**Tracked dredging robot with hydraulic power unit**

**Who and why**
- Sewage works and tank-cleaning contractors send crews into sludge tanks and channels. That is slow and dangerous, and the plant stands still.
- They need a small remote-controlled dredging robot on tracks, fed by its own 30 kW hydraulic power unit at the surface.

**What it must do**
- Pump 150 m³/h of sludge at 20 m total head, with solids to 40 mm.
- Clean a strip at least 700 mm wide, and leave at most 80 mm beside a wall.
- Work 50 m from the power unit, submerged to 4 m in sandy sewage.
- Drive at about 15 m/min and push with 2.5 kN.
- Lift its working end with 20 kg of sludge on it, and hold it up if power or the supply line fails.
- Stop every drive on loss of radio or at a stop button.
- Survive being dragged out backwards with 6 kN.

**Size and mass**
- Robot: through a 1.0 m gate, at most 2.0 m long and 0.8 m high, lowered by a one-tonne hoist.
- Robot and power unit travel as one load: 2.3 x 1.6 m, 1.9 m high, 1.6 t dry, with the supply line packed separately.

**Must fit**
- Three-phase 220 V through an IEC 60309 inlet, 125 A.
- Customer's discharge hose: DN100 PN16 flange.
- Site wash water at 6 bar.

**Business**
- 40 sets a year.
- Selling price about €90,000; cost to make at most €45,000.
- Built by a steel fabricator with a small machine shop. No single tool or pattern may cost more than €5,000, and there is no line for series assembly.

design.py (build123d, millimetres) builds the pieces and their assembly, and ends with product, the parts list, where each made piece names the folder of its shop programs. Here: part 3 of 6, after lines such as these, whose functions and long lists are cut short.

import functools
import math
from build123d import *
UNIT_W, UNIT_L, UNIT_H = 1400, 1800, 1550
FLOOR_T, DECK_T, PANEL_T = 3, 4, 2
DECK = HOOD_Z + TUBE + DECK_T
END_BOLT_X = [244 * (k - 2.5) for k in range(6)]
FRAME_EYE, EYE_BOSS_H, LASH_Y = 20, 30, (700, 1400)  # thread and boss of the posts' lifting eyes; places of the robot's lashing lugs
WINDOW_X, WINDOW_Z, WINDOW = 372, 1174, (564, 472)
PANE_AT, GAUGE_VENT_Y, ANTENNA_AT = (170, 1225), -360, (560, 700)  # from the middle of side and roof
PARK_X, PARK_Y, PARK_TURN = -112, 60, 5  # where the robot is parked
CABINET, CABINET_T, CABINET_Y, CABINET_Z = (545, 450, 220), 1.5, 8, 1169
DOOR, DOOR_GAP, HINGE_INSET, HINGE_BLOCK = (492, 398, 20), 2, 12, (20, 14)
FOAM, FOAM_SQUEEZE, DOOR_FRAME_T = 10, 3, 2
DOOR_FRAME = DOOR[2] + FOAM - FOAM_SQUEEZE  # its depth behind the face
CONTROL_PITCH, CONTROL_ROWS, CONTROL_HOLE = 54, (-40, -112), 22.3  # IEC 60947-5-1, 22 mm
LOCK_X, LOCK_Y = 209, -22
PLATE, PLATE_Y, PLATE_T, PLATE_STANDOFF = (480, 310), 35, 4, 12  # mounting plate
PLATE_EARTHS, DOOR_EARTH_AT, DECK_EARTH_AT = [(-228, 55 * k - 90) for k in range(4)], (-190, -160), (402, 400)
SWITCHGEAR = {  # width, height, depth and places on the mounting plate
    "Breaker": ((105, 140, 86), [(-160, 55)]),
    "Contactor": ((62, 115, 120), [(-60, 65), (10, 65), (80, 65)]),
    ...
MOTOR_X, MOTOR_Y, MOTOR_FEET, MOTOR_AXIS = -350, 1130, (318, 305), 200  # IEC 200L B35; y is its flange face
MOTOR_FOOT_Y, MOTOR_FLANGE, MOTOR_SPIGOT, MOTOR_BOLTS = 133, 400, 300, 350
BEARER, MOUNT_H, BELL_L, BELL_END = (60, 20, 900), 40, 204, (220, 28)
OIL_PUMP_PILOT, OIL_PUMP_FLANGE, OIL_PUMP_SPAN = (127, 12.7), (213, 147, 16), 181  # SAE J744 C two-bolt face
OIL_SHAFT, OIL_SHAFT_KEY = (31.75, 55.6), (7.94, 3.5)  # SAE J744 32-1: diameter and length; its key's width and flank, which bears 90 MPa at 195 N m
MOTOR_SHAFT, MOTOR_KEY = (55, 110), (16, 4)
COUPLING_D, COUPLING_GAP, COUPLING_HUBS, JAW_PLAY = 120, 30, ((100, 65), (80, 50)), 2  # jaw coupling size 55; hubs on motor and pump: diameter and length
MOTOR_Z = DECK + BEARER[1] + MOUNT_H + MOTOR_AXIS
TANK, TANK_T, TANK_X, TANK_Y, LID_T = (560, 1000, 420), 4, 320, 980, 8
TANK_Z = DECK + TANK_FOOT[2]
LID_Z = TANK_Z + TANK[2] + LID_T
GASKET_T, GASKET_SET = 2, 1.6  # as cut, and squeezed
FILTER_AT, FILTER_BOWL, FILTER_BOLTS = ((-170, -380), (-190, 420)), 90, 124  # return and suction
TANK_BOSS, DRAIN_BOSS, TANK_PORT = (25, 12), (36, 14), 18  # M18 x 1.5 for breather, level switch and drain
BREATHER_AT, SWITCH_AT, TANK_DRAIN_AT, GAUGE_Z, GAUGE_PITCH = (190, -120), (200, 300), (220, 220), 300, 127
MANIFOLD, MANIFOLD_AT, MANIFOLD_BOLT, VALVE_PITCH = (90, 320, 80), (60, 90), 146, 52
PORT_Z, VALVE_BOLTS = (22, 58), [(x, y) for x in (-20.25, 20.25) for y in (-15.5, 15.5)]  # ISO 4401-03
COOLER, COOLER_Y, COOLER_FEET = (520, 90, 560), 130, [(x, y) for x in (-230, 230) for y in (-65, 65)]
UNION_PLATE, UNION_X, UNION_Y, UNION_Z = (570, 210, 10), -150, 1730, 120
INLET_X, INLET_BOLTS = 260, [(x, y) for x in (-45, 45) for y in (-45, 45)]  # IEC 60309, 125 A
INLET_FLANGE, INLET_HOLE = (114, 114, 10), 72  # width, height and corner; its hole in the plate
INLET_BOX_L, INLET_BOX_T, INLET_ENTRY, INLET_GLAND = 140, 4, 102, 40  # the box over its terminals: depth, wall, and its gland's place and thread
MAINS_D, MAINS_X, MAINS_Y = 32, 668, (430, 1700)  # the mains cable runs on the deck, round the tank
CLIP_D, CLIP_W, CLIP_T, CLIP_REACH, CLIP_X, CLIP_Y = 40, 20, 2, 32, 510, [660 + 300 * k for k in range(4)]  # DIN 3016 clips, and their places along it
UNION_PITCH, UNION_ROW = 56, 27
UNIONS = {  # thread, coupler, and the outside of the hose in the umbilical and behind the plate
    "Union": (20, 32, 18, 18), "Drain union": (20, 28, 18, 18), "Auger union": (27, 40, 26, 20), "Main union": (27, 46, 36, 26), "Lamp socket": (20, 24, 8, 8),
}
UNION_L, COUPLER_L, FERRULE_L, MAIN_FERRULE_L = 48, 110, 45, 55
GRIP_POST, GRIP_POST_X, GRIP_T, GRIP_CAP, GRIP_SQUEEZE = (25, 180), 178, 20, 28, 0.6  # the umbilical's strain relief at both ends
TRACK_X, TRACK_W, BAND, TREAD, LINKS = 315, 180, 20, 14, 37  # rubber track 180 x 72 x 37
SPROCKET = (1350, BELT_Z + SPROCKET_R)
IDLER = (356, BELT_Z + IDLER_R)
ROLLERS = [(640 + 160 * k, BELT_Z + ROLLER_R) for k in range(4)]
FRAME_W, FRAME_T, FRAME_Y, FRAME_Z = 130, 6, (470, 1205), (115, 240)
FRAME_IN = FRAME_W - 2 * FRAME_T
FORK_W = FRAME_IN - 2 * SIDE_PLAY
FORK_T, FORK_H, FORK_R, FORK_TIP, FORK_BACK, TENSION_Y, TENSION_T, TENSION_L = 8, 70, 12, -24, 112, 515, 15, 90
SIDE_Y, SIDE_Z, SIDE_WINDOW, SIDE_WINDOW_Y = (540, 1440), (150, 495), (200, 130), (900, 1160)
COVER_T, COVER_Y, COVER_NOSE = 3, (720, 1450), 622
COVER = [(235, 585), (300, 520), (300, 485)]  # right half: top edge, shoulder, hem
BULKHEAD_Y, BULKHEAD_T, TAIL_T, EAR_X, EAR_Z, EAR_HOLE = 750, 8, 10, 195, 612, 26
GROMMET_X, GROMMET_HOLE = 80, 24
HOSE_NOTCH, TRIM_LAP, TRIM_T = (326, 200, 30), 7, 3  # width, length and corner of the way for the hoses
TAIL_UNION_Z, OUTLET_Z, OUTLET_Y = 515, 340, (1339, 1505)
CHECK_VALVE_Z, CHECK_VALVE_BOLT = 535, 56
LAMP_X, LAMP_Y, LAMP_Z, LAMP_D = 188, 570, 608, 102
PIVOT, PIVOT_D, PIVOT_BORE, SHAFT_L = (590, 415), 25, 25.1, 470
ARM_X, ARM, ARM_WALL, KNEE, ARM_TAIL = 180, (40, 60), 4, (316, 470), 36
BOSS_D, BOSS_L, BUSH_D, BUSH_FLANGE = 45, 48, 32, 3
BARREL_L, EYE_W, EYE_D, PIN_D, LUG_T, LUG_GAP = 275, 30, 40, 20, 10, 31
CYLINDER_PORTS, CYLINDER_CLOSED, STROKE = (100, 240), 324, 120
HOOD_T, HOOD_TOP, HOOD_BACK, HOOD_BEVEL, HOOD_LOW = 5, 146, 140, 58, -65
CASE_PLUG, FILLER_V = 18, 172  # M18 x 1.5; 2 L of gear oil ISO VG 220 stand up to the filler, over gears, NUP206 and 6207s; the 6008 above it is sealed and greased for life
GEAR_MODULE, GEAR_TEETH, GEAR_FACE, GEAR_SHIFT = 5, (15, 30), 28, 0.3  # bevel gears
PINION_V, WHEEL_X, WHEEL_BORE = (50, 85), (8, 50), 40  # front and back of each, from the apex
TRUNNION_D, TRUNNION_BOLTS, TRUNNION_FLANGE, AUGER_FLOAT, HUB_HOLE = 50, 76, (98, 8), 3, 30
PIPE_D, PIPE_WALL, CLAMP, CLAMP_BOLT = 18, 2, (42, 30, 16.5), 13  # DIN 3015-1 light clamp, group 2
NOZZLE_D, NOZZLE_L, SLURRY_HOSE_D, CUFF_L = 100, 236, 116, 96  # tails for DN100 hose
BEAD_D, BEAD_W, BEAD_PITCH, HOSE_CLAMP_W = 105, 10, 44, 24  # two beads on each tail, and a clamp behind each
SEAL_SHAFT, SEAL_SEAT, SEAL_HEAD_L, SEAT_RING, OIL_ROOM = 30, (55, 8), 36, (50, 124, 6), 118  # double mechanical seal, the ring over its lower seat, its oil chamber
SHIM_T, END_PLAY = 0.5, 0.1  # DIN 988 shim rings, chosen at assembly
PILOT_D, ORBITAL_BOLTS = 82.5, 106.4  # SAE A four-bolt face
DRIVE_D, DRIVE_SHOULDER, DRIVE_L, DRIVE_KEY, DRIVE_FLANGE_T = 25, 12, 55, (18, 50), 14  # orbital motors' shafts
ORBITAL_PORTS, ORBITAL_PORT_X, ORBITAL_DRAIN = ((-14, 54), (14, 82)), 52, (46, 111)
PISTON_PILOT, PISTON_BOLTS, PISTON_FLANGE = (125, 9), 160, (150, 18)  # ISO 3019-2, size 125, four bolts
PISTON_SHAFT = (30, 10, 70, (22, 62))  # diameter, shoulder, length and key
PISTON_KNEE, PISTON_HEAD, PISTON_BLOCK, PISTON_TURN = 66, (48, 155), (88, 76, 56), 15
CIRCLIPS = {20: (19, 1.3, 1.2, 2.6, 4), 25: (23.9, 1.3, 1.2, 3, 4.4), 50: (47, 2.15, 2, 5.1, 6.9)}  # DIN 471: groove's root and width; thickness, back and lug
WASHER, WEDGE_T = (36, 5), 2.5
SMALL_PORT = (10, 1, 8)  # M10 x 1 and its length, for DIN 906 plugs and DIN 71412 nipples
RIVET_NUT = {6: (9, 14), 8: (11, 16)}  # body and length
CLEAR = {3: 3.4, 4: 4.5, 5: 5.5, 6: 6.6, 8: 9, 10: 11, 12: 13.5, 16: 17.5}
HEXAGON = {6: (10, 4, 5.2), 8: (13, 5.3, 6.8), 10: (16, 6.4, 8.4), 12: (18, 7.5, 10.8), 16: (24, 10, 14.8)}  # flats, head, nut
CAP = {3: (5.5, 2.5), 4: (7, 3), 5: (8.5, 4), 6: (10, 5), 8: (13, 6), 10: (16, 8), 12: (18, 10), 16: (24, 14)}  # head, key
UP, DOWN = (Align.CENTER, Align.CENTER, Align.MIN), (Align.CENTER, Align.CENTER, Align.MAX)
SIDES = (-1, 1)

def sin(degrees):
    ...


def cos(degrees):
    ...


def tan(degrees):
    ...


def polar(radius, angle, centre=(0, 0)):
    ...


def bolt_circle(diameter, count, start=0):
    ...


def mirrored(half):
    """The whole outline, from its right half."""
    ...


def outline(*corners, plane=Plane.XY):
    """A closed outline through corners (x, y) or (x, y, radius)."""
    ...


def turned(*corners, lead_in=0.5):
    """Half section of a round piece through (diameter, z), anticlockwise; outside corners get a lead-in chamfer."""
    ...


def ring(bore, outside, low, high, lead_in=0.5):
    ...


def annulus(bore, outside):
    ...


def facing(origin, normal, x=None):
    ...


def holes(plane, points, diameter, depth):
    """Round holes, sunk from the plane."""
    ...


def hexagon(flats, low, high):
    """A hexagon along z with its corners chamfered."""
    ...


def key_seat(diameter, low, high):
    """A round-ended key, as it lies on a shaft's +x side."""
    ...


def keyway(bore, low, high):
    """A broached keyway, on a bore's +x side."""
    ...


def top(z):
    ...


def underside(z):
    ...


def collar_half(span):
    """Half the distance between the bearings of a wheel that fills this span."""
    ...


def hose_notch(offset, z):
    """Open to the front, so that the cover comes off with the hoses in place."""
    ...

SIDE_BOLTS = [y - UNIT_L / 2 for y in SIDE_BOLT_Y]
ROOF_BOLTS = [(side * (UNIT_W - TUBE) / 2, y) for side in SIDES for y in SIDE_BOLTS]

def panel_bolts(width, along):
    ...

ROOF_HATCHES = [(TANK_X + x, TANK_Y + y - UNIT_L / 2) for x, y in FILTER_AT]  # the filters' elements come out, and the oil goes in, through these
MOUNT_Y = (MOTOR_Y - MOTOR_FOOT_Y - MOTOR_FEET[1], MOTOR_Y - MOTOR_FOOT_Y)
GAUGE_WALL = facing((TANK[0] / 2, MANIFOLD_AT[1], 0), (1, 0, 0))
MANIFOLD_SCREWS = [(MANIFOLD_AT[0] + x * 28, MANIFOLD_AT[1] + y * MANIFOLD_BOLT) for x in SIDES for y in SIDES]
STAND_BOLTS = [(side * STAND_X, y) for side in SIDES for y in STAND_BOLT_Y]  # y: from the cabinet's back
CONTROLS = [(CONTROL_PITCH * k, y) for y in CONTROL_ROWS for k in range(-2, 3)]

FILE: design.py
# ======================================================================== Standard parts

def make_standard(norm, size, length=0):
    """A screw, nut, pin or standoff to its standard."""
    def shank(start=0):
        return (0, -length), (0.86 * size, -length), (size, 0.07 * size - length), (size, start)

    with BuildPart() as part:
        if norm == "ISO4017":
            revolve(turned(*shank(), (0, 0), lead_in=0))
            add(hexagon(HEXAGON[size][0], 0, HEXAGON[size][1]))
        elif norm in ("ISO4762", "ISO10642"):
            head, key = CAP[size]
            sunk = norm == "ISO10642"
            corners = [*shank(-0.62 * size), (2.24 * size, 0), (0, 0)] if sunk else [*shank(), (head, 0), (head, 0.9 * size), (0.9 * head, size), (0, size)]
            revolve(turned(*corners, lead_in=0))
            with BuildSketch(top(0 if sunk else size)):
                RegularPolygon((key - sunk) / 2, 6, major_radius=False)
            extrude(amount=-0.45 * size, mode=Mode.SUBTRACT)
        elif norm == "ISO7045":
            head, high = {3: (5.6, 2.4), 4: (8, 3.1)}[size]
            revolve(turned(*shank(), (head, 0), (head, 0.45 * high), (0.6 * head, high), (0, high), lead_in=0))
            with Locations((0, 0, high)), PolarLocations(0, 2, angular_range=180):
                Box(0.5 * head, 0.12 * head, high, mode=Mode.SUBTRACT)
        elif norm in ("ISO4032", "ISO7040"):
            flats, _, high = HEXAGON[size]
            add(hexagon(flats, 0, high))
            if norm == "ISO7040":
                revolve(turned((0, high), (0.94 * flats, high), (0.8 * flats, high + 0.3 * size), (0, high + 0.3 * size), lead_in=0))
            Cylinder(size / 2, 4 * size, mode=Mode.SUBTRACT)
        elif norm == "ISO4026":
            revolve(turned(*shank(), (0, 0), lead_in=0))
            with BuildSketch():
                RegularPolygon(size / 4, 6, major_radius=False)
            extrude(amount=-size / 2, mode=Mode.SUBTRACT)
        elif norm == "ISO7089":
            revolve(ring(1.05 * size, 2 * size, 0, 0.2 * size, lead_in=0))
        elif norm == "ISO2338":
            revolve(turned((0, 0), (size, 0), (size, length), (0, length), lead_in=0.6))
        elif norm == "STANDOFF":
            revolve(ring(size, {3: 4.2, 6: 8.7}[size], 0, length, lead_in=0))
    return part.part


def raceway(bearing, play=0):
    """Corners from the inner ring's shoulder round the row of balls, which holds the two rings together; drawn as a plain rib."""
    bore, outside, width = bearing
    shoulder, low, high = bore + 0.32 * (outside - bore) + 2 * play, 0.3 * width + play, 0.7 * width - play
    return (shoulder, low), (shoulder - 3, low), (shoulder - 3, high), (shoulder, high)


def make_inner_ring(bearing):
    (bore, _, width), groove = bearing, raceway(bearing)
    with BuildPart() as part:
        revolve(turned((bore, 0), (groove[0][0], 0), *groove, (groove[0][0], width), (bore, width), lead_in=0.8))
    return part.part


def make_outer_ring(bearing):
    """With its balls and its two seals or cage rims, which stand back from the faces."""
    (bore, outside, width), balls = bearing, raceway(bearing, 0.05)
    inner, race = balls[0][0], outside - 0.24 * (outside - bore)
    with BuildPart() as part:
        revolve(turned((inner, 0.6), (race, 0.6), (race, 0), (outside, 0), (outside, width), (race, width), (race, width - 0.6), (inner, width - 0.6), *balls[::-1], lead_in=0.8))
    return part.part


def make_lip_seal(shaft, outside, width):
    """DIN 3760; it holds back what lies on its open side, at z = 0. Its lip is drawn 0.2 into the shaft."""
    with BuildPart() as part:
        revolve(turned((outside - 4, 0), (outside, 0), (outside, width), (shaft + 2, width), (shaft - 0.4, 2), (shaft + 3, 1), (shaft + 5, width - 2), (outside - 4, width - 2)))
    return part.part


def make_duo_seal(shaft, outside, width):
    """Two sprung lips back to back, which keep two media apart."""
    half = [(shaft - 0.4, 2), (shaft + 3, 1), (shaft + 5, 3), (outside - 4, 3), (outside - 4, 0), (outside, 0)]
    with BuildPart() as part:
        revolve(turned(*half, *[(d, width - z) for d, z in reversed(half)], (shaft + 1.5, width / 2)))
    return part.part


def make_circlip(shaft):
    """DIN 471, as it sits in its groove."""
    root, _, thickness, back, lug = CIRCLIPS[shaft]
    eyes = [polar((root + lug) / 2, side * 16) for side in SIDES]
    with BuildPart() as part:
        with BuildSketch(top(0.05)):
            with Locations((-back / 4, 0)):
                Circle(root / 2 + 0.75 * back)
            with Locations(*eyes):
                Circle(lug / 2 + 0.2)
                Circle(1, mode=Mode.SUBTRACT)
            Circle(root / 2, mode=Mode.SUBTRACT)
            Rectangle(root, 0.12 * shaft, align=(Align.MIN, Align.CENTER), mode=Mode.SUBTRACT)
        extrude(amount=thickness)
    return part.part


def make_key(seat):
    """Drawn from the end of its seat, on the shaft's axis."""
    shaft, low, high = seat
    return key_seat(shaft, 0, high - low)


def make_shim(bore, outside):
    with BuildPart() as part:
        extrude(annulus(bore + 0.1, outside - 0.1), SHIM_T)
    return part.part


def make_wing_screw():
    """DIN 316, M8 x 16."""
    with BuildPart() as part:
        revolve(turned((0, -16), (8, -16), (8, 0), (16, 0), (12.5, 10), (0, 10), lead_in=0))
        extrude(outline((-7, 1), (7, 1), (20, 10, 3), (17, 20, 4), (4, 9), (-4, 9), (-17, 20, 4), (-20, 10, 3), plane=Plane.XZ), 1.4, both=True)
    return part.part


def make_grommet():
    """Drawn from the sheet's outer face."""
    groove, lip = GROMMET_HOLE + 0.4, GROMMET_HOLE + 4
    with BuildPart() as part:
        revolve(turned((10, -COVER_T - 4), (groove - 2, -COVER_T - 4), (lip, -COVER_T - 1), (lip, -COVER_T), (groove, -COVER_T), (groove, 0), (32, 0), (30, 4), (18, 4), (10, 0), lead_in=0))
    return part.part


def make_o_ring(bore, cord):
    with BuildPart() as part:
        Torus((bore + cord) / 2, cord / 2)
    return part.part


def make_rivet_nut(size):
    """Flush with the wall."""
    body, length = RIVET_NUT[size]
    with BuildPart() as part:
        revolve(ring(size, body, -length, 0, lead_in=0))  # its bulge behind the wall is left off
    return part.part


def make_wedge_washer(size):
    with BuildPart() as part:
        revolve(ring(size + 0.7, {8: 13.5, 10: 16.6}[size], 0, WEDGE_T, lead_in=0))
    return part.part


def make_hub_cap():
    with BuildPart() as part:
        revolve(turned((0, -6), (HUB_HOLE + 0.3, -6), (HUB_HOLE + 0.3, 0), (HUB_HOLE - 4, 0), (HUB_HOLE - 4, -4), (0, -4)))
    return part.part


def make_notch_trim():
    crown = COVER[0][1]
    with BuildPart() as part:
        extrude(hose_notch(TRIM_LAP, crown + TRIM_T), -COVER_T - 2 * TRIM_T)
        extrude(hose_notch(TRIM_LAP, crown), -COVER_T, mode=Mode.SUBTRACT)
        extrude(hose_notch(0, crown), -COVER_T)
        extrude(hose_notch(-TRIM_T, crown + TRIM_T), -COVER_T - 2 * TRIM_T, mode=Mode.SUBTRACT)
    return part.part


def make_edge_trim():
    """Drawn from the top of the sheet's edge."""
    low = -COVER_T - TRIM_T
    with BuildPart() as part:
        extrude(outline((-TRIM_LAP, TRIM_T), (TRIM_T, TRIM_T, 2.5), (TRIM_T, low, 2.5), (-TRIM_LAP, low), (-TRIM_LAP, -COVER_T), (0, -COVER_T), (0, 0), (-TRIM_LAP, 0), plane=Plane.YZ),
                HOSE_NOTCH[0] / 2 - TRIM_T - 1, both=True)
    return part.part


def bevel_gear(teeth, mate, shift, bore, hub, ends, web, first_gap):
    """Straight bevel teeth; the cone's apex is the origin. The hub reaches over ends, and the teeth stand out from a web at this z."""
    pitch_r, pitch_z = GEAR_MODULE * teeth / 2, GEAR_MODULE * mate / 2
    angle, toe = math.degrees(math.atan(teeth / mate)), 1 - GEAR_FACE / math.hypot(pitch_r, pitch_z)
    virtual = pitch_r / cos(angle)

    def heel(rise):
        return pitch_r + (rise + shift) * GEAR_MODULE * cos(angle), pitch_z - (rise + shift) * GEAR_MODULE * sin(angle)

    def involute(radius):
        pressure = math.acos(min(virtual * cos(20) / radius, 1))
        return math.tan(pressure) - pressure

    def gap(z):
        flank, width = [], GEAR_MODULE * (math.pi / 2 - 2 * shift * tan(20)) + 0.3
        for rise in (-1.25, -0.7, -0.35, 0, 0.4, 0.8, 1.2):
            radius, height = heel(rise)
            half = width / (2 * virtual) - involute(virtual) + involute(virtual + (rise + shift) * GEAR_MODULE)
            flank.append(polar(radius * z / height, math.degrees(half) / cos(angle)))
        with BuildSketch(top(z)) as sketch:
            with BuildLine():
                left, right = Spline(flank), Spline([(x, -y) for x, y in flank])
                Line(left @ 0, right @ 0)
                Line(left @ 1, right @ 1)
            make_face()
        return sketch.sketch

    (tip_r, tip_z), (back_r, back_z), (front, back) = heel(1), heel(-1.75), ends
    web_r = toe * tip_r - (web - toe * tip_z) / tan(angle)
    nose = [(hub, front), (hub, web)] if front < web else []
    with BuildPart() as cutter:
        loft([gap(toe * tip_z - 1), gap(back_z + 1)], ruled=True)
    with BuildPart() as part:
        revolve(turned((bore, front), *nose, (2 * web_r, web), (2 * toe * tip_r, toe * tip_z), (2 * tip_r, tip_z), (2 * back_r, back_z), (bore + 16, back_z), (bore + 16, back), (bore, back)))
        with PolarLocations(0, teeth, first_gap):
            add(cutter.part, mode=Mode.SUBTRACT)
        with PolarLocations(0, 2):
            keyway(bore, *ends)
    return part.part


def make_bevel_pinion():
    return bevel_gear(*GEAR_TEETH, GEAR_SHIFT, DRIVE_D, None, PINION_V, PINION_V[0], 180 / GEAR_TEETH[0])


def make_bevel_wheel():
    return bevel_gear(*GEAR_TEETH[::-1], -GEAR_SHIFT, WHEEL_BORE, 66, WHEEL_X, 31, 90)


# ======================================================================== Bought units of the robot

def mounting_face(side, thickness, circle, bolt, pilot, depth):
    """A hydraulic motor's square flange and pilot; the shaft points along +z."""
    with BuildPart() as part:
        with BuildSketch():
            RectangleRounded(side, side, thickness)
        extrude(amount=-thickness)
        revolve(turned((0, 0), (pilot - 0.05, 0), (pilot - 0.05, depth), (0, depth)))
        holes(top(0), bolt_circle(circle, 4, 45), CLEAR[bolt], thickness)
    return part.part


def shaft_room(shaft):
    return turned((0, -36.1), (shaft + 19.1, -36.1), (shaft + 19.1, -19.9), (shaft + 7.08, -19.9), (shaft + 7.08, 10), (0, 10), lead_in=0)


ORBITAL_PORT_PLANES = [facing((ORBITAL_PORT_X, y, -depth), (1, 0, 0), (0, 0, -1)) for y, depth in ORBITAL_PORTS]


def make_orbital_motor():
    with BuildPart() as part:
        add(mounting_face(104, DRIVE_FLANGE_T, ORBITAL_BOLTS, 10, PILOT_D, 5))
        revolve(turned((0, -140), (84, -140), (88, -136), (88, -124), (86, -123), (88, -122), (88, -72), (80, -68), (80, -DRIVE_FLANGE_T), (0, -DRIVE_FLANGE_T), lead_in=0))
        with Locations((0, 0, -66)):
            Box(ORBITAL_PORT_X, 56, 64, align=(Align.MIN, Align.CENTER, Align.CENTER))
        with PolarLocations(33, 7):
            add(hexagon(12, -146, -140))
        for plane in ORBITAL_PORT_PLANES:
            holes(plane, [(0, 0)], 18, 14)
        revolve(shaft_room(DRIVE_D), mode=Mode.SUBTRACT)
    return part.part


MOTOR_DRAIN = facing((ORBITAL_DRAIN[0], 0, -ORBITAL_DRAIN[1]), (1, 0, 0))


def make_auger_motor():
    """Its drain port lies on its side."""
    with BuildPart() as part:
        add(make_orbital_motor())
        with Locations(MOTOR_DRAIN):
            Cylinder(10, 6, align=DOWN)
        holes(MOTOR_DRAIN, [(0, 0)], 14, 12)
    return part.part


def make_port_screw():
    with BuildPart() as part:
        revolve(turned((0, -10), (14, -10), (14, 0), (19, 0), (19, 3), (0, 3)))
        add(hexagon(13, 3, 12))
    return part.part


def make_motor_shaft(shaft=DRIVE_D, shoulder=DRIVE_SHOULDER, length=DRIVE_L, key=DRIVE_KEY):
    """With its key, and tapped for a retaining screw."""
    with BuildPart() as part:
        revolve(turned((0, -36), (shaft + 19, -36), (shaft + 19, -20), (shaft + 7, -20), (shaft + 7, shoulder), (shaft - 0.02, shoulder), (shaft - 0.02, length), (0, length)))
        add(key_seat(shaft, *key))
        holes(top(length), [(0, 0)], 8, 18)
    return part.part


PISTON_PORTS = [facing((side * 24, -PISTON_HEAD[0] - PISTON_BLOCK[1] / 2, -PISTON_HEAD[1]), (0, -1, 0)) for side in SIDES]
PISTON_DRAIN = facing((-PISTON_BLOCK[0] / 2, 14 - PISTON_HEAD[0], -PISTON_HEAD[1] - 8), (-1, 0, 0))


def make_piston_motor():
    head, knee = Vector(0, -PISTON_HEAD[0], -PISTON_HEAD[1]), Vector(0, 0, -PISTON_KNEE)
    with BuildPart() as part:
        add(mounting_face(*PISTON_FLANGE, PISTON_BOLTS, 12, *PISTON_PILOT))
        Cylinder(40, PISTON_KNEE + 20, align=DOWN)
        with Locations(Plane(knee, z_dir=head - knee)):
            Cone(43, 42, (head - knee).length - 10, align=UP)
            with Locations((0, 0, 52)):  # the seam of its housing, and the ribs under it
                Cylinder(47, 8, align=UP)
                with PolarLocations(42, 4, 45):
                    Box(8, 10, 40, align=DOWN)
        with Locations(facing(knee + (head - knee) / 4, (-1, 0, 0))):  # plug of the second drain port
            add(hexagon(22, 0, 51))
        with BuildSketch(top(head.Z)):
            with Locations((head.X, head.Y)):
                RectangleRounded(*PISTON_BLOCK[:2], 6)
        extrude(amount=PISTON_BLOCK[2] / 2, both=True)
        with Locations(facing(head, (1, 0, 0))):  # plug of the side port
            add(hexagon(24, 0, PISTON_BLOCK[0] / 2 + 3))
        for plane, size in (*((port, 27) for port in PISTON_PORTS), (PISTON_DRAIN, 18)):
            holes(plane, [(0, 0)], size, 14)
        revolve(shaft_room(PISTON_SHAFT[0]), mode=Mode.SUBTRACT)
    return part.part


def make_seal_seat():
    """In its rubber cup."""
    with BuildPart() as part:
        revolve(ring(SEAL_SHAFT + 2, SEAL_SEAT[0], 0, SEAL_SEAT[1]))
    return part.part


def make_seal_head():
    """Two faces back to back, with one spring between them."""
    with BuildPart() as part:
        revolve(turned((SEAL_SHAFT, 0), (44, 0), (44, 8), (48, 8), (48, SEAL_HEAD_L - 8), (44, SEAL_HEAD_L - 8), (44, SEAL_HEAD_L), (SEAL_SHAFT, SEAL_HEAD_L)))
    return part.part


def make_case_plug(head):
    """With a hexagon socket; head is how far it stands out."""
    with BuildPart() as part:
        revolve(turned((0, -10), (CASE_PLUG, -10), *([(CASE_PLUG, 0), (24, 0), (24, head)] if head else [(CASE_PLUG, 0)]), (0, head)))
        with BuildSketch(top(head)):
            RegularPolygon(4, 6, major_radius=False)
        extrude(amount=-6, mode=Mode.SUBTRACT)
    return part.part


GREASE_UNION_L = 14


def make_grease_union():
    with BuildPart() as part:
        add(hexagon(10, 0, 6))
        revolve(turned((0, -6), (6, -6), (6, 3), (9, 6), (9, GREASE_UNION_L), (0, GREASE_UNION_L), lead_in=0))
        Cylinder(1.5, 3 * GREASE_UNION_L, mode=Mode.SUBTRACT)
    return part.part


def make_grease_nipple():
    with BuildPart() as part:
        add(hexagon(11, 0, 3))
        revolve(turned((0, -5.5), (SMALL_PORT[0], -5.5), (SMALL_PORT[0], 1), (7, 3), (4.5, 6), (6.5, 8), (4, 10.5), (0, 10.5), lead_in=0))
        Cylinder(1, 30, mode=Mode.SUBTRACT)  # its ball valve is left out
    return part.part


def cylinder_eye(neck, length):
    """An eye about x with its neck along +z."""
    with BuildPart() as part:
        Cylinder(EYE_D / 2, EYE_W, rotation=(0, 90, 0))
        Cylinder(neck / 2, length, align=UP)
        holes(Plane.YZ.offset(EYE_W / 2), [(0, 0)], PIN_D, EYE_W)
    return part.part


CYLINDER_PORT_PLANES = [facing((0, 33, z), (0, 1, 0)) for z in CYLINDER_PORTS]
PISTON_Z, PISTON_L, ROD_END_L = 108, 25, 45


def make_barrel():
    with BuildPart() as part:
        add(cylinder_eye(28, 40))
        revolve(turned((0, 38), (50, 38), (50, BARREL_L - 24), (54, BARREL_L - 22), (54, BARREL_L), (0, BARREL_L), lead_in=2))
        with Locations(CYLINDER_PORT_PLANES):
            Cylinder(11, 16, align=DOWN)
        revolve(turned((0, PISTON_Z), (40, PISTON_Z), (40, PISTON_Z + PISTON_L + STROKE), (25.08, PISTON_Z + PISTON_L + STROKE), (25.08, BARREL_L), (0, BARREL_L), lead_in=0), mode=Mode.SUBTRACT)
        for plane in CYLINDER_PORT_PLANES:
            holes(plane, [(0, 0)], 14, 10)
    return part.part


def make_piston_rod():
    """Drawn from the middle of its eye."""
    back = PISTON_Z - CYLINDER_CLOSED
    with BuildPart() as part:
        revolve(turned((0, back), (39.92, back), (39.92, back + PISTON_L), (25, back + PISTON_L), (25, -ROD_END_L), (16, -ROD_END_L), (16, 22 - ROD_END_L), (0, 22 - ROD_END_L)))
    return part.part


def make_rod_end():
    with BuildPart() as part:
        add(cylinder_eye(28, ROD_END_L))
        holes(top(ROD_END_L), [(0, 0)], 16, 25)
    return part.part


def make_hose_end(thread, flats, ferrule, length):
    with BuildPart() as part:
        add(hexagon(flats, 0, 10))
        revolve(turned((0, -12), (thread, -12), (thread, 5), (ferrule, 14), (ferrule, length), (0, length)))
        Cylinder(thread / 4, 3 * length, mode=Mode.SUBTRACT)
    return part.part

def make_union(name):
    """Screws into a plate from outside. It takes a hose inside, and outside the umbilical's self-sealing coupler, which is drawn with it."""
    thread, coupler, hose, _ = UNIONS[name]
    with BuildPart() as part:
        add(hexagon(thread + 7, 0, 10))
        revolve(turned((0, -UNION_L), (thread - 2.5, -UNION_L), (thread - 2.5, -12), (thread, -12), (thread, 24), (coupler, 24), (coupler, 62), (hose + 2, 62), (hose + 2, 68),
                       (hose + 5, 70), (hose + 5, COUPLER_L), (0, COUPLER_L)))
        Cylinder(min(thread, hose) / 3, 3 * COUPLER_L, mode=Mode.SUBTRACT)
    return part.part


ELBOW_RISE, ELBOW_R, ELBOW_L = 28, 22, 72


def elbow_tail():
    """The bent tube and ferrule of a 90 degree hose end; they leave along +x."""
    with BuildPart() as part:
        with BuildLine(Plane.XZ) as path:
            FilletPolyline((0, 12), (0, ELBOW_RISE + ELBOW_R), (ELBOW_L - 34, ELBOW_RISE + ELBOW_R), radius=ELBOW_R)
        sweep(top(12) * annulus(9, 14), path.line)
        with Locations(facing((ELBOW_L - 36, 0, ELBOW_RISE + ELBOW_R), (1, 0, 0))):
            add(revolve(ring(9.2, 25, 0, 36, lead_in=1.5), mode=Mode.PRIVATE))
    return part.part


def make_motor_elbow():
    with BuildPart() as part:
        add(hexagon(24, 0, 16))
        Cylinder(9, 12, align=DOWN)
        Cylinder(4.6, 40, mode=Mode.SUBTRACT)
        add(elbow_tail())
    return part.part


def cutting_ring_nut():
    """ISO 8434-1, 18L; the pipe ends at z = 0."""
    with BuildPart() as part:
        add(hexagon(27, -16, 4))
        add(hexagon(22, 4, 16))
        holes(top(0), [(0, 0)], PIPE_D, 16)
        holes(top(16), [(0, 0)], 9.2, 16)
    return part.part


def make_spray_elbow():
    with BuildPart() as part:
        add(cutting_ring_nut())
        with Locations((0, 0, -10)):
            add(elbow_tail())
        holes(top(0), [(0, 0)], PIPE_D, 16)
    return part.part


FERRULE, QUICK_PLUG = [(16, 16), (16, 20), (25, 20), (25, 52)], [(19, 16), (19, 30), (15, 32), (15, 38), (19, 40), (19, 52)]


def make_pipe_end(corners):
    with BuildPart() as part:
        add(cutting_ring_nut())
        revolve(turned((9.2, 16), *corners, (9.2, corners[-1][1]), lead_in=1))
    return part.part


BANJO_TIP = facing((62, 0, 9), (1, 0, 0))


def make_banjo():
    with BuildPart() as part:
        revolve(turned((0, -9), (14, -9), (14, 0), (22, 0), (22, 18), (0, 18), lead_in=1.5))
        add(hexagon(19, 18, 25))
        with Locations(BANJO_TIP):
            Cylinder(5, 56, align=DOWN)
            Cylinder(8, 32, align=DOWN)
    return part.part


def hose_tails(planes, diameter, length):
    """Crimped hose ends that come fitted to a unit."""
    with Locations(planes):
        Cylinder(diameter / 2, length, align=UP)
        add(hexagon(diameter + 2, 0, 10))


CHECK_INLETS = [facing((side * UNION_PITCH / 2, -4, 40), (0, 0, 1)) for side in SIDES]
CHECK_OUTLETS = [facing((26 * (k - 1.5), -22, 22), (0, -1, 0)) for k in range(4)]


def make_check_valve():
    with BuildPart() as part:
        Box(2 * CHECK_VALVE_BOLT + 18, 44, 40, align=UP)
        hose_tails(CHECK_INLETS, 21, FERRULE_L)
        hose_tails(CHECK_OUTLETS, 16, 30)
        holes(top(40), [(side * CHECK_VALVE_BOLT, 0) for side in SIDES], CLEAR[6], 40)
    return part.part


def make_clamp_half():
    """The two halves stand 0.5 apart, so that their screws squeeze the pipe; its axis is z = 0."""
    with BuildPart() as part:
        with BuildSketch(top(-0.25)):
            RectangleRounded(*CLAMP[:2], 3)
        extrude(amount=0.25 - CLAMP[2])
        Cylinder(PIPE_D / 2, CLAMP[1], rotation=(90, 0, 0), mode=Mode.SUBTRACT)
        holes(top(0), [(side * CLAMP_BOLT, 0) for side in SIDES], CLEAR[6], CLAMP[2])
    return part.part


def make_hose_cuff():
    """The end of the slurry hose, where it grips its tail."""
    with BuildPart() as part:
        revolve(ring(NOZZLE_D - 1, SLURRY_HOSE_D, -CUFF_L / 2, CUFF_L / 2))
    return part.part


def make_hose_clamp():
    with BuildPart() as part:
        revolve(ring(SLURRY_HOSE_D - 1, SLURRY_HOSE_D + 2, -HOSE_CLAMP_W / 2, HOSE_CLAMP_W / 2, lead_in=0))
        with Locations((0, SLURRY_HOSE_D / 2 + 8, 0)):
            Box(44, 15, 20)
    return part.part


def make_nozzle():
    with BuildPart() as part:
        add(hexagon(12, 0, 7))
        revolve(turned((0, -7), (8, -7), (8, 3), (11, 8), (9, 18), (6, 21), (0, 21)))
        Cylinder(1, 50, mode=Mode.SUBTRACT)
    return part.part


LUBRICATOR_TAIL, GREASE_DOME = HOOD_T + 10, [(40, 0), (56, 8), (56, 26), (48, 40), (32, 49), (18, 52), (18, 60)]


def make_lubricator(corners):
    with BuildPart() as part:
        revolve(turned((0, -LUBRICATOR_TAIL), (10, -LUBRICATOR_TAIL), (10, 0), *corners, (0, corners[-1][1]), lead_in=0))
    return part.part


def make_grease_cup():
    with BuildPart() as part:
        add(make_lubricator(GREASE_DOME))
        with BuildSketch(Plane.XZ):  # the lever that frees its spring; it is short, to turn past the gear case
            SlotCenterPoint((-13, 66), (0, 57), 9)
        extrude(amount=5, both=True)
    return part.part


def make_lubricator_drive():
    with BuildPart() as part:
        revolve(turned((0, -6), (24, -6), (24, 0), (36, 0), (36, 30), (28, 36), (0, 36), lead_in=1))
    return part.part


def make_grease_can():
    with BuildPart() as part:
        add(make_lubricator([(40, 0), (60, 6), (60, 26), (56, 29)]))
        holes(top(29), [(0, 0)], 24, 7)
    return part.part


LAMP_DEPTH, LAMP_FACE = 56, 78
LAMP_GLANDS = [facing((side * 30, 14, -14), (0, 0, -1)) for side in SIDES]


def make_lamp_body():
    """Drawn from its back; the light leaves along +z."""
    with BuildPart() as part:
        revolve(turned((0, -20), (10, -20), (10, 0), (84, 0), (88, 4), (88, LAMP_DEPTH - 14), (LAMP_D, LAMP_DEPTH - 14), (LAMP_D, LAMP_DEPTH), (LAMP_FACE, LAMP_DEPTH), (LAMP_FACE, LAMP_DEPTH - 10), (0, LAMP_DEPTH - 10), lead_in=2))
        with Locations(LAMP_GLANDS):
            Cylinder(6.5, 14, align=DOWN)
        holes(top(LAMP_DEPTH), bolt_circle(90, 6), 6, 2)
    return part.part


LEDS = [(0, 0), *bolt_circle(46, 6, 30)]


def make_lamp_face():
    with BuildPart() as part:
        Cylinder(LAMP_FACE / 2, 5, align=UP)
        holes(top(5), LEDS, 14, 5)
    return part.part


def make_lamp_lenses():
    with BuildPart() as part:
        Cylinder(LAMP_FACE / 2, 2, align=UP)
        with Locations(*LEDS):
            Cylinder(7, 8, align=UP)
    return part.part


# ======================================================================== Bought units of the power unit

MOTOR_GLANDS = [facing((side * 45, 250, -330), (0, 0, -1)) for side in SIDES]


def make_electric_motor():
    """The flange's face is z = 0, and y is up."""
    with BuildPart() as part:
        revolve(turned((0, -660), (340, -660), (390, -630), (390, -520), (330, -520), (330, -90), (270, -70), (270, -15), (MOTOR_FLANGE, -15), (MOTOR_FLANGE, 0), (MOTOR_SPIGOT - 0.05, 0), (MOTOR_SPIGOT - 0.05, 5), (0, 5), lead_in=0))
        with Locations((0, 0, -305)), PolarLocations(175, 24, 7.5):  # cooling fins
            Box(30, 5, 420)
        for side in SIDES:
            with Locations((side * (MOTOR_FEET[0] / 2 - 15), -MOTOR_AXIS, -MOTOR_FOOT_Y - MOTOR_FEET[1] / 2)):
                Box(100, 25, MOTOR_FEET[1] + 65, align=(Align.CENTER, Align.MIN, Align.CENTER))
                with Locations((-side * 38, 0, 0)):
                    Box(24, 90, MOTOR_FEET[1] + 65, align=(Align.CENTER, Align.MIN, Align.CENTER))
        with Locations((0, 225, -220)):  # terminal box
            Box(200, 150, 220)
        hose_tails(MOTOR_GLANDS, 38, 30)
        holes(Plane.XZ.offset(MOTOR_AXIS), [(side * MOTOR_FEET[0] / 2, y - MOTOR_Y) for side in SIDES for y in MOUNT_Y], 18.5, 25)
        holes(top(0), bolt_circle(MOTOR_BOLTS, 4, 45), 18.5, 15)
        revolve(turned((0, -80.1), (80.1, -80.1), (80.1, -49.9), (60.08, -49.9), (60.08, 5), (0, 5), lead_in=0), mode=Mode.SUBTRACT)
    return part.part


def keyed_shaft(corners, diameter, key, low, high):
    width, flank = key
    with BuildPart() as part:
        revolve(turned(*corners))
        with Locations((diameter / 2, 0, low)):
            Box(2 * flank, width, high - low, align=UP)
    return part.part


def make_electric_rotor():
    shaft, end = MOTOR_SHAFT
    return keyed_shaft([(0, -80), (80, -80), (80, -50), (60, -50), (60, 20), (shaft, 20), (shaft, end), (0, end)], shaft, MOTOR_KEY, 30, 105)


def make_oil_pump_shaft():
    shaft, end = OIL_SHAFT
    return keyed_shaft([(0, -end), (shaft, -end), (shaft, 20), (44, 20), (44, 36), (0, 36)], shaft, OIL_SHAFT_KEY, -54, -15)


HUB_FACES = (MOTOR_SHAFT[1], MOTOR_SHAFT[1] + COUPLING_GAP)  # the coupling's hubs, from the motor's flange
HUB_ENDS = (HUB_FACES[0] - COUPLING_HUBS[0][1], HUB_FACES[1] + COUPLING_HUBS[1][1])
COUPLING_SCREWS = [facing((-hub / 2, 0, end - side * 18), (-1, 0, 0)) for (hub, _), end, side in zip(COUPLING_HUBS, HUB_ENDS, SIDES)]
HUB_WALLS, COUPLING_SCREW_L = [(hub - shaft) / 2 for (hub, _), (shaft, _) in zip(COUPLING_HUBS, (MOTOR_SHAFT, OIL_SHAFT))], 20


def coupling_jaws():
    """Those of the pump's hub."""
    jaw = revolve(ring(64, COUPLING_D, HUB_FACES[0] + JAW_PLAY, HUB_FACES[1], lead_in=0), revolution_arc=25, mode=Mode.PRIVATE)
    return [Rot(0, 0, 90 * k) * jaw for k in range(4)]


def hub_keyway(bore, key, low, high):
    width, flank = key
    with Locations((bore / 2, 0, low)):
        Box(2 * flank + 0.6, width, high - low, align=UP, mode=Mode.SUBTRACT)


def make_jaw_coupling():
    """The motor's hub, drawn in one with its jaws and the spider."""
    bore, hub, end, face, spider = MOTOR_SHAFT[0], COUPLING_HUBS[0][0], HUB_ENDS[0], HUB_FACES[0], HUB_FACES[1] - JAW_PLAY
    with BuildPart() as part:
        revolve(turned((bore, end), (hub, end), (hub, face - 18), (COUPLING_D, face - 18), (COUPLING_D, spider), (60, spider), (60, face), (bore, face), lead_in=1))
        add(coupling_jaws(), mode=Mode.SUBTRACT)
        hub_keyway(bore, MOTOR_KEY, end, face)
        holes(COUPLING_SCREWS[0], [(0, 0)], 8, hub / 2)
    return part.part


def make_coupling_hub():
    bore, hub, end, face = OIL_SHAFT[0], COUPLING_HUBS[1][0], HUB_ENDS[1], HUB_FACES[1]
    with BuildPart() as part:
        revolve(turned((bore, face), (COUPLING_D, face), (COUPLING_D, face + 18), (hub, face + 18), (hub, end), (bore, end), lead_in=1))
        add(coupling_jaws())
        hub_keyway(bore, OIL_SHAFT_KEY, face, end)
        holes(COUPLING_SCREWS[1], [(0, 0)], 8, hub / 2)
    return part.part


OIL_PUMP_BOLTS = [(side * OIL_PUMP_SPAN / 2, 0) for side in SIDES]


def make_bell_housing():
    (end, thickness), pilot = BELL_END, OIL_PUMP_PILOT[0]
    with BuildPart() as part:
        revolve(turned((MOTOR_SPIGOT, 0), (MOTOR_FLANGE, 0), (MOTOR_FLANGE, 22), (305, 22), (end, BELL_L - thickness), (end, BELL_L), (pilot, BELL_L), (pilot, BELL_L - thickness),
                       (end - 18, BELL_L - thickness), (MOTOR_SPIGOT - 14, 20), (MOTOR_SPIGOT, 6), lead_in=1))
        holes(top(22), bolt_circle(MOTOR_BOLTS, 4, 45), 16, 22)
        holes(top(BELL_L), OIL_PUMP_BOLTS, 16, thickness)
    return part.part


OIL_INLET, OIL_PUMP_DRAIN = (facing((0, 60, z), (0, 1, 0)) for z in (66, 235))
OIL_OUTLETS = [facing((-60, -30, z), (-1, 0, 0)) for z in (116, 276)]
SENSE_INLETS, SENSE_TAIL = [facing((100, -45, z), (1, 0, 0)) for z in (275, 185)], (17, 30)  # the load-sense ports of the large section's regulator and the small one's


def make_oil_pump():
    (span, width, thickness), (pilot, depth), seal = OIL_PUMP_FLANGE, OIL_PUMP_PILOT, OIL_SHAFT[0] + 0.08
    with BuildPart() as part:
        with BuildSketch():
            SlotOverall(span, 60)
            Circle(width / 2)
        extrude(amount=thickness)
        revolve(turned((0, -depth), (pilot - 0.05, -depth), (pilot - 0.05, thickness), (0, thickness), lead_in=1))
        for low, high in ((thickness, 200), (206, 350)):
            with BuildSketch(top(low)):
                with Locations((0, -18)):
                    RectangleRounded(120, 156, 25)
            extrude(amount=high - low)
        with Locations((0, 0, thickness)):
            Cylinder(52, 300, align=UP)
        with Locations((60, -45, 230)):  # load-sensing and power regulators
            Box(40, 50, 140, align=(Align.MIN, Align.CENTER, Align.CENTER))
        hose_tails(SENSE_INLETS, *SENSE_TAIL)
        hose_tails([OIL_INLET], 52, 22)
        hose_tails([*OIL_OUTLETS, OIL_PUMP_DRAIN], 30, MAIN_FERRULE_L)
        holes(top(thickness), OIL_PUMP_BOLTS, CLEAR[16], thickness)
        revolve(turned((0, -depth), (seal, -depth), (seal, 19.9), (44.1, 19.9), (44.1, 36.1), (0, 36.1), lead_in=0), mode=Mode.SUBTRACT)
    return part.part


def make_rubber_mount():
    with BuildPart() as part:
        revolve(turned((0, -18), (16, -18), (16, 0), (70, 0), (70, 4), (62, MOUNT_H / 2), (70, MOUNT_H - 4), (70, MOUNT_H), (16, MOUNT_H), (16, MOUNT_H + 47), (0, MOUNT_H + 47), lead_in=0))
    return part.part


COOLER_PORTS = [facing((x, COOLER[1] / 2, COOLER[2] - 25), (0, 1, 0)) for x in (150, 220)]
COOLER_PLUG = facing((0, COOLER[1] / 2 + 148, COOLER[2] / 2), (0, 1, 0))


def make_cooler():
    width, depth, height = COOLER
    fan = facing((0, depth / 2, height / 2), (0, 1, 0))
    with BuildPart() as part:
        with Locations((0, 0, 5)):
            Box(width, depth, height, align=UP)
        with Locations((0, -depth / 2, height / 2)), Locations(*[(0, 0, 22 * k) for k in range(-10, 11)]):  # air ways between the oil tubes
            Box(width - 50, 2 * depth, 12, mode=Mode.SUBTRACT)
        with Locations(*[(x, 0) for x in {x for x, _ in COOLER_FEET}]):
            Box(44, 160, 5, align=UP)
        with Locations(fan):
            add(revolve(ring(400, 420, 0, 70, lead_in=0), mode=Mode.PRIVATE))
            with Locations((0, 0, 10)):
                Cylinder(60, 120, align=UP)
            with Locations((0, 0, 66)), PolarLocations(130, 8):  # guard
                Box(150, 8, 8)
            with Locations((0, 0, 35)), PolarLocations(122, 7):  # blades
                Box(140, 70, 3, rotation=(30, 0, 0))
        with Locations(COOLER_PLUG):  # cable gland
            Cylinder(9, 20, align=DOWN)
        hose_tails(COOLER_PORTS, 30, MAIN_FERRULE_L)
        holes(top(5), COOLER_FEET, CLEAR[8], 5)
    return part.part


FILTER_PORT = facing((-48, 0, 60), (-1, 0, 0))


def make_filter(tail):
    with BuildPart() as part:
        revolve(turned((0, -300), (FILTER_BOWL - 2, -300), (FILTER_BOWL - 2, 0), (144, 0), (144, 10), (102, 10), (102, 96), (70, 104), (0, 104), lead_in=2))
        hose_tails([FILTER_PORT], tail, 50)
        holes(top(10), bolt_circle(FILTER_BOLTS, 2, 90), CLEAR[8], 10)
    return part.part


def make_breather():
    with BuildPart() as part:
        revolve(turned((0, -10), (18, -10), (18, 0), (40, 0), (40, 30), (76, 30), (76, 66), (60, 74), (0, 74), lead_in=1))
    return part.part


SWITCH_TOP = 45


def make_level_switch():
    with BuildPart() as part:
        add(hexagon(27, 0, 10))
        revolve(turned((0, -190), (16, -190), (16, -160), (8, -160), (8, -10), (TANK_PORT, -10), (TANK_PORT, 5), (26, 10), (26, 34), (13, 34), (13, SWITCH_TOP), (0, SWITCH_TOP)))
    return part.part


def make_drain_valve():
    """With its cap; it takes a hose in the cap's place."""
    with BuildPart() as part:
        add(hexagon(24, 0, 22))
        revolve(turned((0, -12), (TANK_PORT, -12), (TANK_PORT, 22), (21, 22), (21, 38), (0, 38)))
        with Locations((10, 0, 11)):  # lever
            Box(22, 8, 12, align=(Align.MIN, Align.CENTER, Align.CENTER))
    return part.part


def make_frame_eye():
    """Drawn from its collar's seat."""
    with BuildPart() as part:
        revolve(turned((0, -30), (FRAME_EYE, -30), (FRAME_EYE, 0), (40, 0), (40, 6), (0, 6)))
        with Locations((0, 0, 36)):
            Torus(27, 8, rotation=(0, 90, 0))
    return part.part


ANTENNA_PLUG = 32


def make_antenna():
    """Drawn from the roof's top."""
    with BuildPart() as part:
        revolve(turned((0, -ANTENNA_PLUG), (9, -ANTENNA_PLUG), (9, -18), (12, -18), (12, 0), (30, 0), (28, 16), (14, 26), (10, 60), (7, 170), (0, 170), lead_in=0))
    return part.part


def make_level_gauge():
    with BuildPart() as part:
        with BuildSketch():
            SlotCenterToCenter(GAUGE_PITCH, 40, rotation=90)
        extrude(amount=18)
        holes(top(18), [(0, side * GAUGE_PITCH / 2) for side in SIDES], 10.5, 18)
    return part.part


def make_gauge_bolt():
    """The oil reaches the gauge's glass through it."""
    with BuildPart() as part:
        add(make_standard("ISO4017", 10, 35))
        holes(underside(-35), [(0, 0)], 4, 28)
        holes(Plane.YZ.offset(5), [(0, -9)], 3, 10)
    return part.part


VALVE_Y = [VALVE_PITCH * k for k in range(-2, 3)]  # the last is the slurry pump's
VALVE_PORTS = [facing((-MANIFOLD[0] / 2, y, z), (-1, 0, 0)) for y in VALVE_Y[:4] for z in PORT_Z]
MAIN_PORTS = [facing((x, side * MANIFOLD[1] / 2, z), (0, side, 0)) for side, x, z in ((1, -20, 58), (1, 20, 58), (1, -20, 20), (1, 20, 20), (-1, -20, 40))]
GAUGE_PORT = facing((MANIFOLD[0] / 2, 0, 40), (1, 0, 0))
SENSE_PORTS = [facing((0, -side * MANIFOLD_BOLT, MANIFOLD[2]), (0, 0, 1)) for side in SIDES]  # the slurry pump's load, and the highest of the other four


def make_manifold():
    with BuildPart() as part:
        Box(*MANIFOLD, align=UP)
        hose_tails(VALVE_PORTS[:2], 24, FERRULE_L)  # the auger's
        hose_tails(VALVE_PORTS[2:], 21, FERRULE_L)
        hose_tails(MAIN_PORTS, 29, MAIN_FERRULE_L)
        hose_tails(SENSE_PORTS, *SENSE_TAIL)
        with Locations(*[facing((MANIFOLD[0] / 2, y, 40), (1, 0, 0)) for y in (-90, 90)]):  # relief cartridges
            add(hexagon(27, 0, 30))
            Cylinder(7, 55, align=UP)
        with Locations(facing((-MANIFOLD[0] / 2, VALVE_Y[4] + 10, 40), (-1, 0, 0))):  # the slurry pump's cartridge valve
            add(hexagon(41, 0, 18))
        holes(GAUGE_PORT, [(0, 0)], 14, 14)
        holes(top(MANIFOLD[2]), [(x - MANIFOLD_AT[0], y - MANIFOLD_AT[1]) for x, y in MANIFOLD_SCREWS], CLEAR[8], MANIFOLD[2])
        holes(top(MANIFOLD[2]), [(x, y + at) for at in VALVE_Y for x, y in VALVE_BOLTS], 5, 12)
    return part.part


VALVE_BOX, VALVE_GLAND = (28, 40, 76), (10, 86)  # terminal box: width, depth and top; its two glands: offset and top


def make_valve(solenoids):
    with BuildPart() as part:
        Box(66, 46, 42, align=UP)
        Box(*VALVE_BOX, align=UP)
        with Locations(*[(0, side * VALVE_GLAND[0], 0) for side in SIDES]):
            Cylinder(6.5, VALVE_GLAND[1], align=UP)
        with Locations(*[facing((side * 33, 0, 23), (side, 0, 0)) for side in solenoids]):
            Cylinder(21, 58, align=UP)
            Cylinder(13, 72, align=UP)
        holes(top(42), VALVE_BOLTS, CLEAR[5], 42)
    return part.part


def make_pressure_gauge():
    with BuildPart() as part:
        add(hexagon(17, 0, 14))
        revolve(turned((0, -12), (14, -12), (14, 14), (63, 14), (63, 40), (68, 40), (68, 46), (58, 46), (58, 43), (0, 43)))
    return part.part


INLET_PINS, INLET_BACK = bolt_circle(48, 4), 50  # three phases and earth; their terminals lie so far behind the flange


def make_mains_inlet():
    with BuildPart() as part:
        with BuildSketch():
            RectangleRounded(*INLET_FLANGE)
        extrude(amount=8)
        revolve(turned((0, -INLET_BACK), (70, -INLET_BACK), (70, 4), (92, 4), (92, 100), (82, 100), (82, 30), (0, 30), lead_in=1))
        with Locations((0, 0, 30)), Locations(*INLET_PINS):
            Cylinder(5, 55, align=UP)
        holes(top(8), INLET_BOLTS, CLEAR[6], 8)
    return part.part


BOX_ENTRY, BOX_THREAD_L = facing((INLET_FLANGE[0] / 2 + 14, 0, INLET_ENTRY), (1, 0, 0)), 18


def make_inlet_box():
    """Drawn from its open side, which the inlet's screws draw onto the gasket."""
    width, height, corner = INLET_FLANGE
    with BuildPart() as part:
        with BuildSketch():
            RectangleRounded(*INLET_FLANGE)
        extrude(amount=INLET_BOX_L)
        fillet(part.edges().group_by(Axis.Z)[-1], INLET_BOX_T)
        with BuildSketch():
            Rectangle(width - 2 * INLET_BOX_T, height - 2 * INLET_BOX_T)
            with GridLocations(width, height, 2, 2):  # the screws' posts
                RectangleRounded(4 * corner, 4 * corner, 8, mode=Mode.SUBTRACT)
        extrude(amount=INLET_BOX_L - INLET_BOX_T, mode=Mode.SUBTRACT)
        with Locations(BOX_ENTRY):
            Cylinder(INLET_GLAND / 2 + 7, 16, align=DOWN)
        holes(BOX_ENTRY, [(0, 0)], INLET_GLAND, 20)
        holes(underside(0), INLET_BOLTS, 6, BOX_THREAD_L)
    return part.part


def make_mains_clip():
    """Drawn from the deck under the cable, which runs along y."""
    with BuildPart() as part:
        with BuildSketch(Plane.XZ):
            Rectangle(CLIP_REACH + CLIP_W / 2, CLIP_T, align=Align.MIN)
            with Locations((0, CLIP_D / 2)):
                Circle(CLIP_D / 2)
                Circle(MAINS_D / 2, mode=Mode.SUBTRACT)
        extrude(amount=CLIP_W / 2, both=True)
        holes(top(CLIP_T), [(CLIP_REACH, 0)], 8.4, CLIP_T)
    return part.part


def make_gland(thread, cable=None):
    with BuildPart() as part:
        add(hexagon(thread + 5, 0, 6))
        revolve(turned((0, -10), (thread, -10), (thread, 3), (thread + 3, 9), (thread + 3, 24), (thread - 3, 30), (0, 30)))
        Cylinder((cable or thread - 7) / 2, 80, mode=Mode.SUBTRACT)
    return part.part


def make_thin_nut(thread, flats):
    with BuildPart() as part:
        add(hexagon(flats, 0, 6))
        Cylinder(thread / 2, 20, mode=Mode.SUBTRACT)
    return part.part


LUG_TAIL = facing((0, -28, 4), (0, -1, 0))


def make_earth_lug():
    with BuildPart() as part:
        with BuildSketch():
            with Locations((0, -5)):
                SlotCenterToCenter(10, 13, rotation=90)
            Circle(3.2, mode=Mode.SUBTRACT)
        extrude(amount=1.5)
        with Locations(LUG_TAIL):
            Cylinder(3.8, 16, align=DOWN)
    return part.part


def make_lock_washer():
    with BuildPart() as part:
        extrude(annulus(6.4, 11), 1)
        with PolarLocations(5.5, 9):
            Box(3, 1, 2, mode=Mode.SUBTRACT)
    return part.part


def make_earth_stud():
    with BuildPart() as part:
        revolve(turned((0, 0), (14, 0), (14, 1), (6, 1), (6, 12), (0, 12), lead_in=0))
    return part.part


def make_cable_clamp():
    with BuildPart() as part:
        Box(20, 20, 3, align=UP)
        with Locations((0, 0, 7)):
            add(revolve(ring(6.4, 9, -5, 5, lead_in=0), mode=Mode.PRIVATE), rotation=(0, 90, 0))
    return part.part


def make_switchgear(name):
    (width, height, depth), _ = SWITCHGEAR[name]
    with BuildPart() as part:
        Box(width, height, 4, align=UP)
        Box(width, height - 26, 0.75 * depth, align=UP)
        Box(width - 8, height / 2 - 10, depth, align=UP)
        with GridLocations(width / 3.5, height - 38, 3, 2), Locations((0, 0, 0.75 * depth)):  # terminal screws
            Cylinder(3.5, 8, mode=Mode.SUBTRACT)
        holes(top(4), [(0, side * (height / 2 - 6)) for side in SIDES], CLEAR[4], 4)
    return part.part


# ======================================================================== Bought controls on the door

LEGEND_T, CONTROL_L = 2, 44
LAMP_HEAD, BUTTON_HEAD = [(29, 5), (26, 10), (16, 13), (0, 14)], [(29, 10), (25, 10), (25, 8), (23, 8), (23, 12), (0, 12)]
MUSHROOM_HEAD, STOP_PLATE_D = [(29, 8), (40, 11), (40, 18), (32, 23), (0, 23)], 60


def make_control(head):
    """A 22 mm operator with its contact block; head gives the corners in front of the legend holder."""
    with BuildPart() as part:
        revolve(turned((0, -CONTROL_L), (20, -CONTROL_L), (20, -14), (22, -14), (22, 0), (29, 0), *head, lead_in=0))
    return part.part


def make_selector():
    with BuildPart() as part:
        add(make_control([(29, 8), (26, 10), (0, 10)]))
        with Locations((0, 0, 10)):
            Box(7, 26, 13, rotation=(0, 0, -45), align=UP)
    return part.part


def make_legend_holder():
    with BuildPart() as part:
        extrude(outline((-15, -15, 13), (15, -15, 13), (15, 28, 2), (-15, 28, 2)), LEGEND_T)
        holes(top(LEGEND_T), [(0, 0)], CONTROL_HOLE, LEGEND_T)
        with Locations((0, 20.5, LEGEND_T)):
            Box(25, 10, 1, align=DOWN, mode=Mode.SUBTRACT)
    return part.part


def make_stop_plate():
    """Lies behind the emergency stop, in place of a legend holder."""
    with BuildPart() as part:
        extrude(annulus(CONTROL_HOLE, STOP_PLATE_D), LEGEND_T)
    return part.part


def make_legend_card():
    with BuildPart() as part:
        Box(25, 10, 1, align=DOWN)
    return part.part


def make_door_seal():
    """Stuck on the door frame, where the door's rim presses into it."""
    with BuildPart() as part:
        with BuildSketch():
            RectangleRounded(DOOR[0] + FOAM, DOOR[1] + FOAM, 4)
            Rectangle(DOOR[0] - FOAM, DOOR[1] - FOAM, mode=Mode.SUBTRACT)
        extrude(amount=FOAM)
    return part.part


LOCK_L, CAM_T = DOOR_FRAME + DOOR_FRAME_T + 0.1, 5


def make_lock_cam():
    """Its ramps draw the door onto the seal."""
    ramp, half = FOAM_SQUEEZE + 1, 15
    with BuildPart() as part:
        extrude(outline(*mirrored([(half - 9, 0), (half, -ramp), (half, -CAM_T)]), plane=Plane.YZ.offset(-10)), 54)
        Box(8.2, 8.2, CAM_T, align=DOWN, mode=Mode.SUBTRACT)
    return part.part


def make_lock_body():
    with BuildPart() as part:
        with BuildSketch():
            with Locations((0, 17)):
                SlotOverall(84, 28, rotation=90)
        extrude(amount=5)
        Cylinder(11, LOCK_L - 1, align=DOWN)
        holes(top(5), [(0, 0)], 12.08, 40)
        holes(top(5), [(0, 0)], 16.2, 4)
        holes(top(5), [(0, 42)], 14, 1.5)
    return part.part


def make_lock_spindle():
    with BuildPart() as part:
        revolve(turned((0, -LOCK_L), (12, -LOCK_L), (12, 1.1), (16, 1.1), (16, 6), (0, 6)))
        with Locations((0, 0, -LOCK_L)):
            Box(8, 8, CAM_T - 0.2, align=DOWN)
        with Locations((0, 0, 6)):
            Box(2, 9, 8, mode=Mode.SUBTRACT)
        holes(underside(0.2 - LOCK_L - CAM_T), [(0, 0)], 5, 12)
    return part.part


# ======================================================================== Where each copy lies; left comes before right

def at(origin, normal, x=None):
    return Location(facing(origin, normal, x))


def across(x, point, side=1):
    """On an axis across the robot through the point (y, z), looking to that side."""
    return at((x, *point), (side, 0, 0), (0, 1, 0))


def upright(y, x=0, z=0):
    """A plate that faces the front, with its back at y."""
    return at((x, y, z), (0, -1, 0))


def spread(frames, points, z=0):
    return [frame * Pos(x, y, z) for frame in (frames if isinstance(frames, list) else [frames]) for x, y in points]


def raised(frames, z):
    return spread(frames, [(0, 0)], z)


OVER = Rot(180, 0, 0)
UNIT = Rot(0, 0, PARK_TURN) * Pos(-PARK_X, -PARK_Y, 0)
CAB = UNIT * upright(CABINET_Y, WINDOW_X, CABINET_Z)
CAB_BACK = CAB * Pos(0, 0, -CABINET[2])
GEAR_PLATE = CAB_BACK * Pos(0, PLATE_Y, PLATE_STANDOFF + PLATE_T)
LOCK = CAB * Pos(LOCK_X, LOCK_Y, 0)
MOTOR = UNIT * at((MOTOR_X, MOTOR_Y, MOTOR_Z), (0, 1, 0), (-1, 0, 0))
OIL_PUMP = MOTOR * Pos(0, 0, BELL_L)
TANK_AT = UNIT * Pos(TANK_X, TANK_Y, TANK_Z)
LID, GAUGE_FACE = UNIT * Pos(TANK_X, TANK_Y, LID_Z), TANK_AT * Location(GAUGE_WALL)
BANK = LID * Pos(*MANIFOLD_AT)
UNION_FACE = UNIT * upright(UNION_Y + UNION_PLATE[2], UNION_X, DECK + UNION_Z)
INLET = UNION_FACE * Pos(INLET_X, 0, 0)
INLET_BOX = INLET * Pos(0, 0, UNION_PLATE[2] + GASKET_SET)
TAIL_FACE = upright(SIDE_Y[1] + TAIL_T, 0, TAIL_UNION_Z)
END_PANELS = [UNIT * upright(0), UNIT * at((0, UNIT_L, 0), (0, 1, 0), (-1, 0, 0))]
SIDE_PANELS = [UNIT * at((s * UNIT_W / 2, UNIT_L / 2, 0), (s, 0, 0), (0, s, 0)) for s in SIDES]
ROOF = UNIT * Pos(0, UNIT_L / 2, UNIT_H)
SERVICE_COVERS = [*spread(ROOF, ROOF_HATCHES, PANEL_T), SIDE_PANELS[1] * Pos(*PANE_AT, PANEL_T)]
ANTENNA = ROOF * Pos(*ANTENNA_AT, PANEL_T)
REAR_FACES = [TAIL_FACE * OVER, UNION_FACE * OVER]
GRIPS = [TAIL_FACE * Pos(0, 0, -GRIP_POST[1] - GRIP_T), UNION_FACE * OVER * Pos(0, 0, GRIP_POST[1])]
MOUNTS = [UNIT * Pos(MOTOR_X + s * MOTOR_FEET[0] / 2, y, DECK + BEARER[1]) for s in SIDES for y in MOUNT_Y]
VALVES = spread(BANK, [(0, y) for y in VALVE_Y], MANIFOLD[2])
DOOR_HOLES = spread(CAB, CONTROLS)
EARTHS = [*spread(GEAR_PLATE, PLATE_EARTHS, 1), CAB * Pos(*DOOR_EARTH_AT, -CABINET_T - 1) * OVER * Rot(0, 0, -90), UNIT * Pos(*DECK_EARTH_AT, DECK + 1)]
PANEL_FIXINGS = spread(END_PANELS, panel_bolts(UNIT_W, END_BOLT_X)) + spread(SIDE_PANELS, panel_bolts(UNIT_L, SIDE_BOLTS)) + spread(ROOF, ROOF_BOLTS)
CABINET_FIXINGS = [CAB_BACK * at((x, -CABINET[1] / 2, z), (0, 1, 0)) for x, z in STAND_BOLTS]

WHEELS = [(s * TRACK_X, axis, FRAME_IN) for s in SIDES for axis in ROLLERS] + [(s * TRACK_X, IDLER, FORK_W - 2 * FORK_T) for s in SIDES]
WHEEL_SEATS = [across(x + end * collar_half(span), axis, end) for x, axis, span in WHEELS for end in SIDES]
WHEEL_ENDS = [across(x + end * FRAME_W / 2, axis, end) for x, axis, _ in WHEELS for end in SIDES]
TRACK_DRIVES = [across(s * (TRACK_X - FRAME_W / 2), SPROCKET, s) for s in SIDES]
HUBS = raised(TRACK_DRIVES, DRIVE_SHOULDER)
TRACK_MOTORS = [drive * Rot(0, 0, 180) for drive in TRACK_DRIVES]
PIVOT_ENDS = [across(s * SHAFT_L / 2, PIVOT, s) for s in SIDES]
ARM_BOSSES = [across(s * (ARM_X + BOSS_L / 2), PIVOT, s) for s in SIDES]
